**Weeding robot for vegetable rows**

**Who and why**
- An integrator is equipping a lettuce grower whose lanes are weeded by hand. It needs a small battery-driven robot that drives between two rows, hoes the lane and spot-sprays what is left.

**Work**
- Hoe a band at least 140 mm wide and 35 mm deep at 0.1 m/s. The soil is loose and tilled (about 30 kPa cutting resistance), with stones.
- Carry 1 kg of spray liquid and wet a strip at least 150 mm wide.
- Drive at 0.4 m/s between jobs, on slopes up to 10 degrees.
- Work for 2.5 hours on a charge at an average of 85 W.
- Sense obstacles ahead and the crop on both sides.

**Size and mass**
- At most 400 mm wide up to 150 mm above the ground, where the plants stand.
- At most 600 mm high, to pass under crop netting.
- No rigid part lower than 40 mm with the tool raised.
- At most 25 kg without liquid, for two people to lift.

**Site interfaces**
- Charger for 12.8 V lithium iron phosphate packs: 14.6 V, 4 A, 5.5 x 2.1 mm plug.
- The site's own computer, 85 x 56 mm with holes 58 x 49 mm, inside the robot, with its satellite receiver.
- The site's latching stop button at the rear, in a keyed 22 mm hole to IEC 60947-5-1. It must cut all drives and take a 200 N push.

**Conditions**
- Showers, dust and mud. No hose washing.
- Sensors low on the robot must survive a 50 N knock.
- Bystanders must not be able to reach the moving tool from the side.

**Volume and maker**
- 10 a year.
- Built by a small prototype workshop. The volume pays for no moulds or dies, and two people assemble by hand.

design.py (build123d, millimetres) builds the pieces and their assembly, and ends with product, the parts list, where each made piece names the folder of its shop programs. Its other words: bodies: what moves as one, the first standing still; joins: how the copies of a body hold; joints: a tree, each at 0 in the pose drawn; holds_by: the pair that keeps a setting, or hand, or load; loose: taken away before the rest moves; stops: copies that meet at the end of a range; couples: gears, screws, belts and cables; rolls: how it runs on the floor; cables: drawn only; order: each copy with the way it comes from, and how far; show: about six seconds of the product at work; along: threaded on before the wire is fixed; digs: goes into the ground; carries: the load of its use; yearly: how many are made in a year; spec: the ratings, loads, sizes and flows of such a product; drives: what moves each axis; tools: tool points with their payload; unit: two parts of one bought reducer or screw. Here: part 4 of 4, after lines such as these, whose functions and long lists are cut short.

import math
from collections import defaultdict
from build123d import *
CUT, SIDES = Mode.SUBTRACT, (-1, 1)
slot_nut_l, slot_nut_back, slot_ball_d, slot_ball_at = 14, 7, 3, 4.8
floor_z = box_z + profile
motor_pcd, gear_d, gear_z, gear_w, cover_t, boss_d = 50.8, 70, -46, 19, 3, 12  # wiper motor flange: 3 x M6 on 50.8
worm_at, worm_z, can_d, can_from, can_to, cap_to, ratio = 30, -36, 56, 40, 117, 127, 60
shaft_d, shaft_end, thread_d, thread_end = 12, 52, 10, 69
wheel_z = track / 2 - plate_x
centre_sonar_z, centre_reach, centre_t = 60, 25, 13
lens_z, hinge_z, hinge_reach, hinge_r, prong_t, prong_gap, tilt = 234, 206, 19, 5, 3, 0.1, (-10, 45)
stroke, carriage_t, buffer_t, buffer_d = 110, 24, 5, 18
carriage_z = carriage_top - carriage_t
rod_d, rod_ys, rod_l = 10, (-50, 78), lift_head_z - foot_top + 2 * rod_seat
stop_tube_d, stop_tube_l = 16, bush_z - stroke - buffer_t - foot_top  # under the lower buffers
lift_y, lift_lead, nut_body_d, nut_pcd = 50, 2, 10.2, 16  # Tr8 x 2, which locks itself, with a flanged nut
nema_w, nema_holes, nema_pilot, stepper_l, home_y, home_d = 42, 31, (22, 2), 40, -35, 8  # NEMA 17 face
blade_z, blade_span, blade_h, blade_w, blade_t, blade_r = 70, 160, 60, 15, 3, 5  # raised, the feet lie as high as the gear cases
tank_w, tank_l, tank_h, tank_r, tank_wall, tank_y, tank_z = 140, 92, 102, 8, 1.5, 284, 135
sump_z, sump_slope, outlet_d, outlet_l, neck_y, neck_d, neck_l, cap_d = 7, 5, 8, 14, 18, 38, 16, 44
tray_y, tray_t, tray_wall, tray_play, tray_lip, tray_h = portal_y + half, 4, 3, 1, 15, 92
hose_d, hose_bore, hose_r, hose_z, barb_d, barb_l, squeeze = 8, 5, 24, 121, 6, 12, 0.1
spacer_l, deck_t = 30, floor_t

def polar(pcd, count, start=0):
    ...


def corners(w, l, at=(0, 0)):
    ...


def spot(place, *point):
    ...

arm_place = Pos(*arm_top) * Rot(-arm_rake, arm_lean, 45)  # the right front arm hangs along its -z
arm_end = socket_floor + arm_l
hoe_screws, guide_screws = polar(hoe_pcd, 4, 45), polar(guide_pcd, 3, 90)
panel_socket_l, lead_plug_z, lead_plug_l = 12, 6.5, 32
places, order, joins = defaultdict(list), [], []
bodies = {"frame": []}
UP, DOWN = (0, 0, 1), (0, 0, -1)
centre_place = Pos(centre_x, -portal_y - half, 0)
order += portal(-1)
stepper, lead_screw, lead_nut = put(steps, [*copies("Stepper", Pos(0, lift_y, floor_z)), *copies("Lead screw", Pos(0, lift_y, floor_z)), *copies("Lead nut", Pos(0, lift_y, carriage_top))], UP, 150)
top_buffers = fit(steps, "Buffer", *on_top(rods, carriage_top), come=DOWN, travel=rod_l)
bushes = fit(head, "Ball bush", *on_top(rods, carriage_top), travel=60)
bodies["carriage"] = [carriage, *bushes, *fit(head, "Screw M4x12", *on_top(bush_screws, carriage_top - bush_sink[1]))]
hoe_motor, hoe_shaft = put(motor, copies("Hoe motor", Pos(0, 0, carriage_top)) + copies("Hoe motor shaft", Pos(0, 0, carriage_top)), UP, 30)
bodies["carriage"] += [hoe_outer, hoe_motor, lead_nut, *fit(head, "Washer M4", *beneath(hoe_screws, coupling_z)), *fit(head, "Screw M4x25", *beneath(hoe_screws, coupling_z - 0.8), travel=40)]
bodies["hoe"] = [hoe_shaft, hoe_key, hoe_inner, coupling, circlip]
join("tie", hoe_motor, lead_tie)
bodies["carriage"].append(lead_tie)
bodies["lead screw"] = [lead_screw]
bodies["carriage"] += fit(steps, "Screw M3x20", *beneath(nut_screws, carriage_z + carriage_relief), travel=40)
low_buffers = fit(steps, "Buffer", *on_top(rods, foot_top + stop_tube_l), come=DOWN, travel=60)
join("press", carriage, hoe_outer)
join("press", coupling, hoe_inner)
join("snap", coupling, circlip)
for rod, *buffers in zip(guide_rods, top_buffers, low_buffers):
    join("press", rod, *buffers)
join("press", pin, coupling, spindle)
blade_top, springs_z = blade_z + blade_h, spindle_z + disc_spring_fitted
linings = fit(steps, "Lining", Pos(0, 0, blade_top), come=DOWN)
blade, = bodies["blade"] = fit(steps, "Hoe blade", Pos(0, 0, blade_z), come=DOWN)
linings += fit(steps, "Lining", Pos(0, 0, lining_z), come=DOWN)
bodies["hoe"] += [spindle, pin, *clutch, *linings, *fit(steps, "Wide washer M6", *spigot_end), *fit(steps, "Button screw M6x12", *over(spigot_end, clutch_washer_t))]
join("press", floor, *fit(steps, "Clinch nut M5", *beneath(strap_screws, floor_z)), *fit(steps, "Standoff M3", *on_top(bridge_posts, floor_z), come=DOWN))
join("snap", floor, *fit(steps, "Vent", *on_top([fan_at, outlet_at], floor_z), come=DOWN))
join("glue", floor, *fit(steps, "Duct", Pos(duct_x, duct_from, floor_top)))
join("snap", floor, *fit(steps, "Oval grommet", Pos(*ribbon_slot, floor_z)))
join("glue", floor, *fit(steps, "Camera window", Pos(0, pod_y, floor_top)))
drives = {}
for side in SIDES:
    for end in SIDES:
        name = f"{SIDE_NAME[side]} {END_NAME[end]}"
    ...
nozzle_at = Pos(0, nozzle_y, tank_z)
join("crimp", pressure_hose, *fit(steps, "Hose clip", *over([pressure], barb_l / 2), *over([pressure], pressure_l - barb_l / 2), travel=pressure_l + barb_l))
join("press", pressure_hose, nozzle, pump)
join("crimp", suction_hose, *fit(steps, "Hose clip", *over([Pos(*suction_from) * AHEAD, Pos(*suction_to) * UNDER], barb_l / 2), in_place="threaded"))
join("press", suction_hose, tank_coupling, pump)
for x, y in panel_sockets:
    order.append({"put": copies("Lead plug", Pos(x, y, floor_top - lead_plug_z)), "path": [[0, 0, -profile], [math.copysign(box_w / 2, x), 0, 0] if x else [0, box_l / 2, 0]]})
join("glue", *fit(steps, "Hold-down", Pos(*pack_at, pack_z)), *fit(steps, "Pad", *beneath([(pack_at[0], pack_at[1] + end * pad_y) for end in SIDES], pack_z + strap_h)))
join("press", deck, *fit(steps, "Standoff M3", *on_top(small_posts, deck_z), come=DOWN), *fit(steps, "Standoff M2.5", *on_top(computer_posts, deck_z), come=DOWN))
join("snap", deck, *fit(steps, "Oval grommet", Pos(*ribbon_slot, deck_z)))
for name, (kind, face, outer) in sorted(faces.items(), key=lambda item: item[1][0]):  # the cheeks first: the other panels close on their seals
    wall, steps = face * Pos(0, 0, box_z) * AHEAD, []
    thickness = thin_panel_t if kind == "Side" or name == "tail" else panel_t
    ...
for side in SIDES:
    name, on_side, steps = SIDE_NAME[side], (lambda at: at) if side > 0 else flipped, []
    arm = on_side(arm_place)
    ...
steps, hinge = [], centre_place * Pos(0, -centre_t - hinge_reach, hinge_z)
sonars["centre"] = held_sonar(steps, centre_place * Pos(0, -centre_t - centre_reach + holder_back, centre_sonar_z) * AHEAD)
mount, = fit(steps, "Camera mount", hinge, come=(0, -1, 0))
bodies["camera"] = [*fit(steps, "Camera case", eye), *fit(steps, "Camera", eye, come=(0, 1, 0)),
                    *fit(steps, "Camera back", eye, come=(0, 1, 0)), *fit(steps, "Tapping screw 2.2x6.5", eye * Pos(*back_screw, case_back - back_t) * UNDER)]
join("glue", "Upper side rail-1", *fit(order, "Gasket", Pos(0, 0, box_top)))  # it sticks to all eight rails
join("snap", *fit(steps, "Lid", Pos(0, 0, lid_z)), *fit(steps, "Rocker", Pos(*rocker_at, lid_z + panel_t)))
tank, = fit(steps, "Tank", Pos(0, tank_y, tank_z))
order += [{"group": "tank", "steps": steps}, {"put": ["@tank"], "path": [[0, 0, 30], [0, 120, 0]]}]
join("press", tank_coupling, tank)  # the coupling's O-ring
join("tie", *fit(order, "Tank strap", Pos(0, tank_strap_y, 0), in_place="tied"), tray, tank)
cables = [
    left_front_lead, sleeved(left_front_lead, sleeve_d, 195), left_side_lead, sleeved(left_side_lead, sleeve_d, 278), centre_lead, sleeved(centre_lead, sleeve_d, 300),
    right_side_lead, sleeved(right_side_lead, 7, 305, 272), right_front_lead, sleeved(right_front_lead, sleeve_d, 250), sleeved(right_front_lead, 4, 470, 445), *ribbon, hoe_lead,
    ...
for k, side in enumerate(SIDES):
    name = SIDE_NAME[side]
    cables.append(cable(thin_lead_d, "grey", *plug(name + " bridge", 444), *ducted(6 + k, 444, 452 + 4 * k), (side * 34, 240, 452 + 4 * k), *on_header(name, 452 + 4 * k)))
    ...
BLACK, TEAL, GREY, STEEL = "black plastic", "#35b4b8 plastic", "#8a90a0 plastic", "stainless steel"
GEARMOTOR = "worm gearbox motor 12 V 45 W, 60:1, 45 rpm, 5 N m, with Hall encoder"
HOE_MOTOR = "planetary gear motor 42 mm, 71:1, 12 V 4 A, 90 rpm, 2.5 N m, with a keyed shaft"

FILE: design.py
# A linear actuator, whose own thrust bearings take plunge and pull. Its nut runs dry, so that no dust sticks, and holds the carriage without current.
# At an efficiency of 0.35 its screw makes 180 N of 0.165 N m at 450 rpm, and 240 N of 0.22 N m at half that speed.
# With a tine pressed on a stone by 190 N, the guide bears 565 N and the ball bushes 375: at a friction of 0.2 in the guide, the hoe lifts with 135 N.
STEPPER = "linear stepper actuator NEMA 17 x 40, run at 12 V 1.2 A, 0.45 N m holding, with thrust bearings for 350 N, Tr8x2 lead screw and polymer nut"
WHEEL_BEARING, HOE_BEARING = "sealed ball bearing 6001-2RS, 12 x 28 x 8, greased for life", "sealed ball bearing 6902-2RS, 15 x 28 x 7, greased for life"
WHEEL, SONAR = "wheel 210 x 50, semi-pneumatic tyre on a nylon rim", "ultrasonic range sensor HC-SR04, 5 V"
TANK, STOP = "translucent lift-out tank 1 L with vented cap and self-closing bottom outlet", "emergency stop button 22 mm, latching, normally closed, 12 V 6 A"


def thread(d, start, end, pitch=None, male=False):
    return {"male": male, "d": d, "pitch": pitch or {3: 0.5, 4: 0.7, 5: 0.8, 6: 1, 8: 1.25, 10: 1.5}[d], "from": list(start), "to": list(end)}


def bought(name, finish, material, grams, threads=()):
    return {"bought": name, "finish": finish, "material": material, "grams": grams, **({"threads": threads} if threads else {})}


made = {  # material and finish
    "Nose rail": ("aluminium 6063-T6", "aluminium"),
    "Cheek rail": ("aluminium 6063-T6", "aluminium"),
    "Upper side rail": ("aluminium 6063-T6", "aluminium"),
    "Lower side rail": ("aluminium 6063-T6", "aluminium"),
    "Post": ("aluminium 6063-T6", "aluminium"),
    "Beam": ("aluminium 6063-T6", "aluminium"),
    "Upright": ("aluminium 6063-T6", "aluminium"),
    "Crossbar": ("aluminium 6063-T6", "aluminium"),
    "Stringer": ("aluminium 6063-T6", "aluminium"),
    "Hanger": ("aluminium 6063-T6", "aluminium"),
    "Mitre connector": ("stainless steel 304", STEEL),
    "Nose panel": ("acrylic", BLACK),
    "Tail panel": ("aluminium 5052-H32", "black paint"),  # metal, to take a blow on the stop button
    "Side panel": ("acrylic", BLACK),
    "Cheek panel": ("acrylic", BLACK),
    "Lid": ("acrylic", BLACK),
    "Floor": ("aluminium 5052-H32", "aluminium"),
    "Tie plate": ("aluminium 5052-H32", "aluminium"),
    "Deck": ("aluminium 5052-H32", "aluminium"),
    "Cradle": ("aluminium 5052-H32", "aluminium"),
    "Hold-down": ("aluminium 5052-H32", "aluminium"),
    "Lift foot": ("aluminium 5052-H32", "aluminium"),
    "Lift head": ("aluminium 5052-H32", "aluminium"),
    "Gasket": ("foam", "light grey rubber"),  # soft, so that the lid stays flat between its screws
    "Pad": ("foam", "black rubber"),  # closed cells
    "Label": ("PET", "white plastic"),
    "Motor plate": ("aluminium 5052-H32", "black paint"),
    "Bearing housing": ("aluminium 6061-T6", "black paint"),
    "Hub": ("aluminium 6061-T6", "black paint"),
    "Right arm head": ("PETG", TEAL),
    "Left arm head": ("PETG", TEAL),
    "Front arm": ("PETG", TEAL),
    "Right foot": ("PETG", TEAL),
    "Left foot": ("PETG", TEAL),
    "Right rear arm": ("PETG", TEAL),
    "Left rear arm": ("PETG", TEAL),
    "Centre arm": ("PETG", TEAL),
    "Sonar holder": ("PETG", TEAL),
    "Camera case": ("PETG", GREY),
    "Camera back": ("PETG", GREY),
    "Camera mount": ("PETG", BLACK),
    "Camera pod": ("PETG", BLACK),
    "Hood": ("PETG", BLACK),
    "Carriage": ("aluminium 6061-T6", "aluminium"),
    "Coupling": ("stainless steel 303", STEEL),
    "Spindle": ("aluminium 7075-T6", "aluminium"),  # hard anodised
    "Hoe blade": ("stainless steel 420", STEEL),
    "Spindle guide": ("acetal (POM)", BLACK),
    "Clutch disc": ("stainless steel 304", STEEL),
    "Guard": ("aluminium 5052-H32", "black paint"),
    "Flap": ("rubber EPDM", "black rubber"),
    "Buffer": ("rubber NBR", "black rubber"),
    "Tray": ("PETG", BLACK),
    "Controller": ("FR4", "green plastic"),
}
units = {
    "Corner bracket": bought("die-cast corner bracket 28 x 28 x 20 for slot 8", "aluminium", "aluminium A380", 14),
    "Slot nut M5": bought("roll-in slot nut M5 with spring ball, for slot 8", "zinc steel", "steel C45", 5, [thread(5, (0, 0, -1.2), (0, 0, -slot_nut_back))]),
    "Slot nut M6": bought("roll-in slot nut M6 with spring ball, for slot 8", "zinc steel", "steel C45", 5, [thread(6, (0, 0, -1.2), (0, 0, -slot_nut_back))]),
    "Right gear case": bought(GEARMOTOR, "#5d6168 paint", "aluminium A380", 190, [thread(6, (x, y, 0), (x, y, -14)) for x, y in polar(motor_pcd, 3, 60)]),
    "Left gear case": bought(GEARMOTOR, "#5d6168 paint", "aluminium A380", 190, [thread(6, (-x, y, 0), (-x, y, -14)) for x, y in polar(motor_pcd, 3, 60)]),
    "Gear cover": bought(GEARMOTOR, BLACK, "PA6-GF30", 25),
    "Motor can": bought(GEARMOTOR, "black paint", "steel DC01", 400),
    "Armature": bought(GEARMOTOR, "copper", "steel C45", 290),
    "Output shaft": bought(GEARMOTOR, "steel", "steel C45", 125, [thread(thread_d, (0, 0, thread_end), (0, 0, shaft_end), male=True)]),
    "Key": bought("parallel key DIN 6885 A 4 x 4 x 20", "steel", "steel C45", 2.4),
    "Hoe key": bought("parallel key DIN 6885 A 2 x 2 x 16", "steel", "steel C45", 0.5),
    "Wheel bearing inner": bought(WHEEL_BEARING, "steel", "bearing steel 100Cr6", 6),
    "Wheel bearing outer": bought(WHEEL_BEARING, "steel", "bearing steel 100Cr6", 16),
    "Hoe bearing inner": bought(HOE_BEARING, "steel", "bearing steel 100Cr6", 5),
    "Hoe bearing outer": bought(HOE_BEARING, "steel", "bearing steel 100Cr6", 11),
    "Shaft seal": bought("radial shaft seal 16 x 24 x 4", "black rubber", "rubber NBR", 1.5),
    "Seal track": bought("stainless inner ring 12 x 16 x 10, hardened to 55 HRC and plunge-ground", STEEL, "stainless steel 420", 7),
    "Rim": bought(WHEEL, BLACK, "PA6-GF30", 170),
    "Tyre": bought(WHEEL, "#3b3c40 rubber", "rubber NR", 520),
    "Sonar board": bought(SONAR, "#1c3a8c plastic", "FR4", 4),
    "Transducer": {**bought(SONAR, "aluminium", "aluminium 5052-H32", 2), "inside": "dark grey paint"},
    "Crystal": bought(SONAR, "chrome", "stainless steel 304", 0.5),
    "Sonar plug": bought("socket housing, 4 ways, 2.54 pitch", BLACK, "PA6", 0.6),
    "Front tape": {**bought("PVC tape 19 mm", "#1d2f7a plastic", "PVC", 0.5), "flexible": True},
    "Rear tape": {**bought("PVC tape 19 mm, dark", "#161c38 plastic", "PVC", 0.5), "flexible": True},
    "Camera": bought("camera module 5 MP, 25 x 24, 3.3 V", BLACK, "FR4", 3),
    "Camera window": bought("clear acrylic disc 16 x 1.5", "clear", "acrylic", 0.4),
    "Guide rod": bought(f"hardened stainless shaft {rod_d} h6 x {rod_l:g}, 56 HRC, both ends tapped M4", STEEL, "stainless steel 420", 129, [thread(4, (0, 0, 0), (0, 0, 12)), thread(4, (0, 0, rod_l), (0, 0, rod_l - 12))]),
    "Ball bush": bought("flanged linear ball bearing LMH10LUU, 10 x 19 x 55, stainless, greased, with wiper seals at both ends", STEEL, "stainless steel 420", 82),
    "Stop tube": bought(f"nylon spacer 10.2 x {stop_tube_d} x {stop_tube_l:g}", BLACK, "PA6", 4.8),
    "Circlip": {**bought("circlip DIN 471, 15 x 1", STEEL, "stainless spring steel 301", 0.7), "flexible": True},
    "Blade bush": bought("dry-running polymer bush 12 x 14 x 5", "light grey plastic", "acetal (POM)", 0.3),
    "Lining": bought("friction washer for torque limiters 14.2 x 30 x 1.5, resin-bonded, friction 0.3", "#5a4632 plastic", "phenolic laminate", 1.4),
    "Disc spring": {**bought("disc spring DIN 2093 C 25 x 12.2 x 0.7, 1.6 high, 500 N at 1.1", STEEL, "stainless spring steel 301", 2.1), "flexible": True},
    "Spring pin": bought("spring pin ISO 8752, 4 x 20", STEEL, "stainless spring steel 301", 1.2),
    "Stepper": bought(STEPPER, "black paint", "electrical steel M400-50A", 220, [thread(3, (x, y, 0), (x, y, 5.5)) for x, y in corners(nema_holes, nema_holes)]),
    "Lead screw": bought(STEPPER, STEEL, "stainless steel 304", 110),
    "Lead nut": bought(STEPPER, BLACK, "acetal (POM)", 3, [thread(3, (x, y, 0), (x, y, 3.5)) for x, y in polar(nut_pcd, 2)]),
    "Hoe motor": bought(HOE_MOTOR, "zinc steel", "steel DC01", 470, [thread(4, (x, y, 0), (x, y, 7)) for x, y in hoe_screws]),
    "Hoe motor shaft": bought(HOE_MOTOR, "steel", "steel C45", 12),
    "Home sensor": bought("inductive proximity sensor M8, flush, 2 mm on any metal, NPN, 12 V", "chrome", "brass C360", 15, [thread(8, (0, 0, 0), (0, 0, 28), 1, male=True)]),
    "Battery": bought("LiFePO4 battery pack 12.8 V 18 Ah, 30 A, with protection board, thermistor and shrouded terminals", "#2456a8 plastic", "PVC", 1950),
    "Tank": bought(TANK, "white plastic", "HDPE", 100),
    "Tank cap": bought(TANK, "red plastic", "PP", 8),
    "Tank coupling": bought("panel-mount elbow coupling M12 x 1.5 for an 8 mm tank outlet, with EPDM O-ring and 6 mm barb", BLACK, "acetal (POM)", 5, [thread(12, (0, 0, 0), (0, 0, tray_t + 5), 1.5, male=True)]),
    "Tank strap": {**bought("hook-and-loop strap 20 x 600", "black rubber", "PA6", 9), "flexible": True},
    "Pump": bought("splash-proof diaphragm pump 12 V 1 A, 0.6 L/min, with a bypass valve set to 2 bar", BLACK, "PP", 110),
    "Suction hose": {**bought("EPDM hose 5 x 8, 110 long", "black rubber", "rubber EPDM", 4), "flexible": True, "tube": hose_d},
    "Pressure hose": {**bought("EPDM hose 5 x 8, 26 long", "black rubber", "rubber EPDM", 1), "flexible": True, "tube": hose_d},
    "Hose clip": bought("ear clamp 8.7", STEEL, "stainless steel 304", 1.2),
    "Nozzle": bought("nozzle body with solenoid valve 12 V 0.3 A, strainer, 6 mm barb and 80 degree flat-fan tip, ISO 10625 size 0050: 0.16 L/min at 2 bar", BLACK, "acetal (POM)", 45,
                     [thread(12, (0, 0, 0), (0, 0, -12), 1.5, male=True)]),
    "Computer": bought("single-board computer 85 x 56, 5 V 2 A, with two camera ports", "green plastic", "FR4", 50),
    "Satellite module": bought("GNSS receiver module with patch antenna, 5 V", "#1c3a8c plastic", "FR4", 16),
    "Radio module": bought("serial radio module, 5 V", "#1c3a8c plastic", "FR4", 5),
    "Inertial module": bought("inertial sensor module, 3.3 V", "#1c3a8c plastic", "FR4", 3),
    "Bridge": bought("H-bridge module BTS7960, 12 V 43 A, with current-sense output and a heat sink on its top", "#1c3a8c plastic", "FR4", 66),
    "Relay": bought("automotive relay 12 V 40 A with coil diode", BLACK, "PA6-GF30", 35),
    "Fuse block": bought("mini blade fuse block with 30 A, 7.5 A and 5 A fuses and a minus bus", BLACK, "PA6-GF30", 50),
    "Motor fuses": bought("mini blade fuse holder, five separate ways: four of 10 A and one of 5 A", BLACK, "PA6-GF30", 45),
    "Fan": bought("fan 70 x 70 x 15, 12 V 1.8 W, 45 m3/h", BLACK, "PBT-GF30", 42),
    "Vent": bought("snap-in vent grille with filter mat, for a 64 mm hole", BLACK, "PA6", 8),
    "Duct": bought("self-adhesive slotted wiring duct 30 x 30 with cover, 135 long", "light grey plastic", "PVC", 23),
    "Rocker": bought("sealed snap-in rocker switch IP65 with panel gasket and blade terminals, 12 V 16 A", "light grey plastic", "PA6", 5),
    "Stop button": bought(STOP, "red plastic", "PA6", 20),
    "Contact block": bought(STOP, BLACK, "PA6", 25),
    "Charge socket": {"bought": "JACK 5.5x2.1"},
    "Socket cap": bought("rubber cap for a 10 mm socket flange", "black rubber", "rubber EPDM", 0.5),
    "Gland": bought("cable gland M12 x 1.5, shut on 6 mm", BLACK, "PA6", 4, [thread(12, (0, 0, 0), (0, 0, -8), 1.5, male=True)]),
    "Panel socket": bought("panel connector M8, 4 poles, 4 A, IP67, with flying leads", "chrome", "brass C360", 5, [thread(8, (0, 0, 0), (0, 0, -panel_socket_l), 1, male=True)]),
    "Lead plug": bought("cable connector M8, 4 poles, keyed, IP67", BLACK, "PA6", 5, [thread(8, (0, 0, 0), (0, 0, -6.5), 1)]),
    "Gland nut": bought("gland lock nut M12 x 1.5", BLACK, "PA6", 1, [thread(12, (0, 0, 0), (0, 0, 5), 1.5)]),
    "Grommet": bought("split strain-relief grommet for a 14 mm hole and one lead", "black rubber", "rubber EPDM", 1.2),
    "Triple grommet": bought("split strain-relief grommet for a 14 mm hole and three leads", "black rubber", "rubber EPDM", 1.2),
    "Corner seal": bought("self-adhesive EPDM strip 24 x 2", "black rubber", "rubber EPDM", 3),
    "Oval grommet": bought("oval grommet for a 26 x 8 slot", "black rubber", "rubber EPDM", 1),
    "Cable clip": bought("nylon P-clip 3 mm", BLACK, "PA6", 1),
    "Cable tie": {**bought("cable tie 3.6 x 140", BLACK, "PA6", 0.6), "flexible": True},
    "Lid spacer": bought("nylon spacer 5.3 x 12 x 2", "white plastic", "PA6", 0.2),
    "Spacer": bought("hexagon spacer M4 x 30", "brass", "brass C360", 8, [thread(4, (0, 0, 0), (0, 0, spacer_l))]),
    "Wide washer M6": bought("wide washer 6.4 x 30 x 2", STEEL, "stainless steel 304", 10.7),
    "Rivet": {"bought": "RIVET 4x4", "finish": "aluminium", "material": "aluminium 5052-H32"},
}
fasteners = {  # all A2 stainless; machine screws and set screws carry a locking patch
    "End bolt": "ISO4762 M8x35",
    "Screw M8x20": "ISO4762 M8x20",
    "Screw M6x20": "ISO4762 M6x20",
    "Screw M6x12": "ISO4762 M6x12",
    "Screw M5x25": "ISO4762 M5x25",
    "Screw M5x20": "ISO4762 M5x20",
    "Screw M5x16": "ISO4762 M5x16",
    "Screw M5x12": "ISO4762 M5x12",
    "Screw M5x10": "ISO4762 M5x10",
    "Screw M4x25": "ISO4762 M4x25",
    "Screw M4x12": "ISO4762 M4x12",
    "Screw M4x8": "ISO4762 M4x8",
    "Screw M3x20": "ISO4762 M3x20",
    "Screw M3x10": "ISO4762 M3x10",
    "Screw M3x6": "ISO4762 M3x6",
    "Screw M2.5x6": "ISO7045 M2.5x6",
    "Button screw M5x10": "ISO7380 M5x10",
    "Button screw M5x12": "ISO7380 M5x12",
    "Button screw M6x12": "ISO7380 M6x12",
    "Tapping screw 2.2x6.5": "TAPPING 2.2x6.5",
    "Tapping screw 2.9x9.5": "TAPPING 2.9x9.5",
    "Tapping screw 2.9x13": "TAPPING 2.9x13",
    "Tapping screw 4.8x13": "TAPPING 4.8x13",
    "Set screw M5": "ISO4026 M5x8",
    "Lock nut M10": "ISO7040 M10",
    "Lock nut M4": "ISO10511 M4",
    "Lock nut M3": "ISO10511 M3",
    "Thin nut M8": "ISO4035 M8x1",
    "Washer M4": "ISO7089 M4",
    "Washer M5": "ISO7089 M5",
    "Washer M10": "ISO7089 M10",
    "Clinch nut M5": "CLINCH M5",
    "Standoff M3": "STANDOFF M3x8",
    "Standoff M2.5": "STANDOFF M2.5x8",
}
wheel_rpm, hoe_rpm = 45, 90

product = {
    "name": "Row-crop weeding rover",
    "yearly": 10,
    "pieces": {**{name: {"folder": name.lower().replace(" ", "_").replace("-", "_"), "material": material, "finish": finish} for name, (material, finish) in made.items()},
               **units, **{name: {"bought": size, "finish": STEEL, "material": "stainless steel 304"} for name, size in fasteners.items()}},
    "bodies": bodies,
    "joins": joins,
    "joints": [
        *({"name": name + " wheel", "type": "hinge", "on": "frame", "moves": name + " wheel", "at": spot(drive["place"], 0, 0, wheel_z), "axis": [1, 0, 0]} for name, drive in drives.items()),
        *({"name": name + " armature", "type": "hinge", "on": "frame", "moves": name + " armature", "at": spot(drive["worm"], 0, 0, 0), "axis": UP} for name, drive in drives.items()),
        {"name": "hoe lift", "type": "slide", "on": "frame", "moves": "carriage", "at": [0, 0, carriage_z], "axis": DOWN, "range": [0, stroke]},
        {"name": "lead screw", "type": "hinge", "on": "frame", "moves": "lead screw", "at": [0, lift_y, floor_z], "axis": UP},
        {"name": "hoe", "type": "hinge", "on": "carriage", "moves": "hoe", "at": [0, 0, carriage_z], "axis": DOWN},
        {"name": "blade clutch", "type": "hinge", "on": "hoe", "moves": "blade", "at": [0, 0, blade_top], "axis": DOWN, "holds_by": [linings[1], blade]},
        {"name": "camera tilt", "type": "hinge", "on": "frame", "moves": "camera", "at": spot(hinge, 0, 0, 0), "axis": [1, 0, 0], "range": list(tilt), "holds_by": [mount, bodies["camera"][0]]},
        {"name": "socket cap", "type": "slide", "on": "frame", "moves": "socket cap", "at": spot(jack, 0, 0, 0), "axis": [0, 1, 0], "range": [0, 20], "loose": True,
         "holds_by": [bodies["socket cap"][0], charge_socket]}],  # it is pulled off for charging
    "stops": [{"joint": "hoe lift", "at": 0, "between": [bushes[0], top_buffers[0]]}, {"joint": "hoe lift", "at": stroke, "between": [bushes[0], low_buffers[0]]},
              *({"joint": "camera tilt", "at": angle, "between": [bodies["camera"][0], mount]} for angle in tilt)],
    "couples": [*({"follows": name + " armature", "drive": name + " wheel", "ratio": ratio, "between": [drive["armature"], drive["shaft"]], "unit": True} for name, drive in drives.items()),
                {"follows": "lead screw", "drive": "hoe lift", "ratio": 360 / lift_lead, "between": [lead_screw, lead_nut], "unit": True}],
    "drives": [*({"joint": name + " wheel", "by": [drive["can"], drive["armature"]], "rated": 5, "peak": 9, "speed": 6 * wheel_rpm} for name, drive in drives.items()),
               {"joint": "hoe lift", "by": [stepper, lead_screw], "rated": 180, "peak": 240, "speed": 15},
               {"joint": "hoe", "by": [hoe_motor, hoe_shaft], "rated": 2.5, "peak": 4, "speed": 6 * hoe_rpm}],
    "tools": [{"on": blade, "at": [0, 0, blade_z], "payload_kg": 0}, {"on": tank, "at": [0, tank_y, tank_z + tank_h / 2], "payload_kg": 1}],  # the payload is the spray liquid
    "rolls": {"along": [0, -1, 0], "wheels": [[name + " wheel", drive["tyre"]] for name, drive in drives.items()]},  # it also turns, by skidding
    "digs": [blade],
    "carries": [{"on": [tank], "newtons": 10}],
    "cables": cables,
    "order": order,
    "show": [{"move": {"camera tilt": 25, "roll": 400, "hoe lift": blade_z}, "seconds": 4.7, "steady": True},
             {"move": {"hoe lift": 100, "roll": 500, "hoe": 1080}, "seconds": 2, "steady": True}, {"move": {"roll": 650, "hoe": 1890}, "seconds": 1.5, "steady": True}],
    "spec": {
        "grams": 20000,
        "volts": 12.8, "watts": 85, "run_hours": 2.5,
        "mates": [["Lift head-1", "NEMA 17"]],
        "work": [{"drive": "hoe lift", "by": "motor", "out": "hoe lift", "travel": stroke, "newtons": 135, "rated": 180}],
        "loads": [{"on": blade, "newtons": 240, "way": UP}, {"on": blade, "newtons": 190, "way": [0, 1, 0], "at": [0, -blade_span / 2, blade_z + 10]},  # the lift's push, and the wheels' against a stone
                  {"joint": "hoe", "newton_metres": 4}, {"joint": "left front wheel", "newton_metres": 9},  # all four wheels are alike
                  {"on": "Stop button-1", "newtons": 200, "way": [0, -1, 0]},
                  *({"on": arm, "newtons": 50, "way": [0, along, 0], "at": at} for arm, along, at in (  # a short knock on the sensors and no lasting load
                      *(("Right foot-1", along, spot(arm_place, 0, 0, -arm_end)) for along in SIDES), ("Centre arm-1", 1, spot(centre_place, 0, -centre_t - centre_reach, centre_sonar_z))))],
        "flows": [{"of": "water", "bar": 2, "in": [0, tank_y + neck_y, tank_z + tank_h / 2], "out": spot(nozzle_at, 0, 0, -17), "bore": 3}]},
}
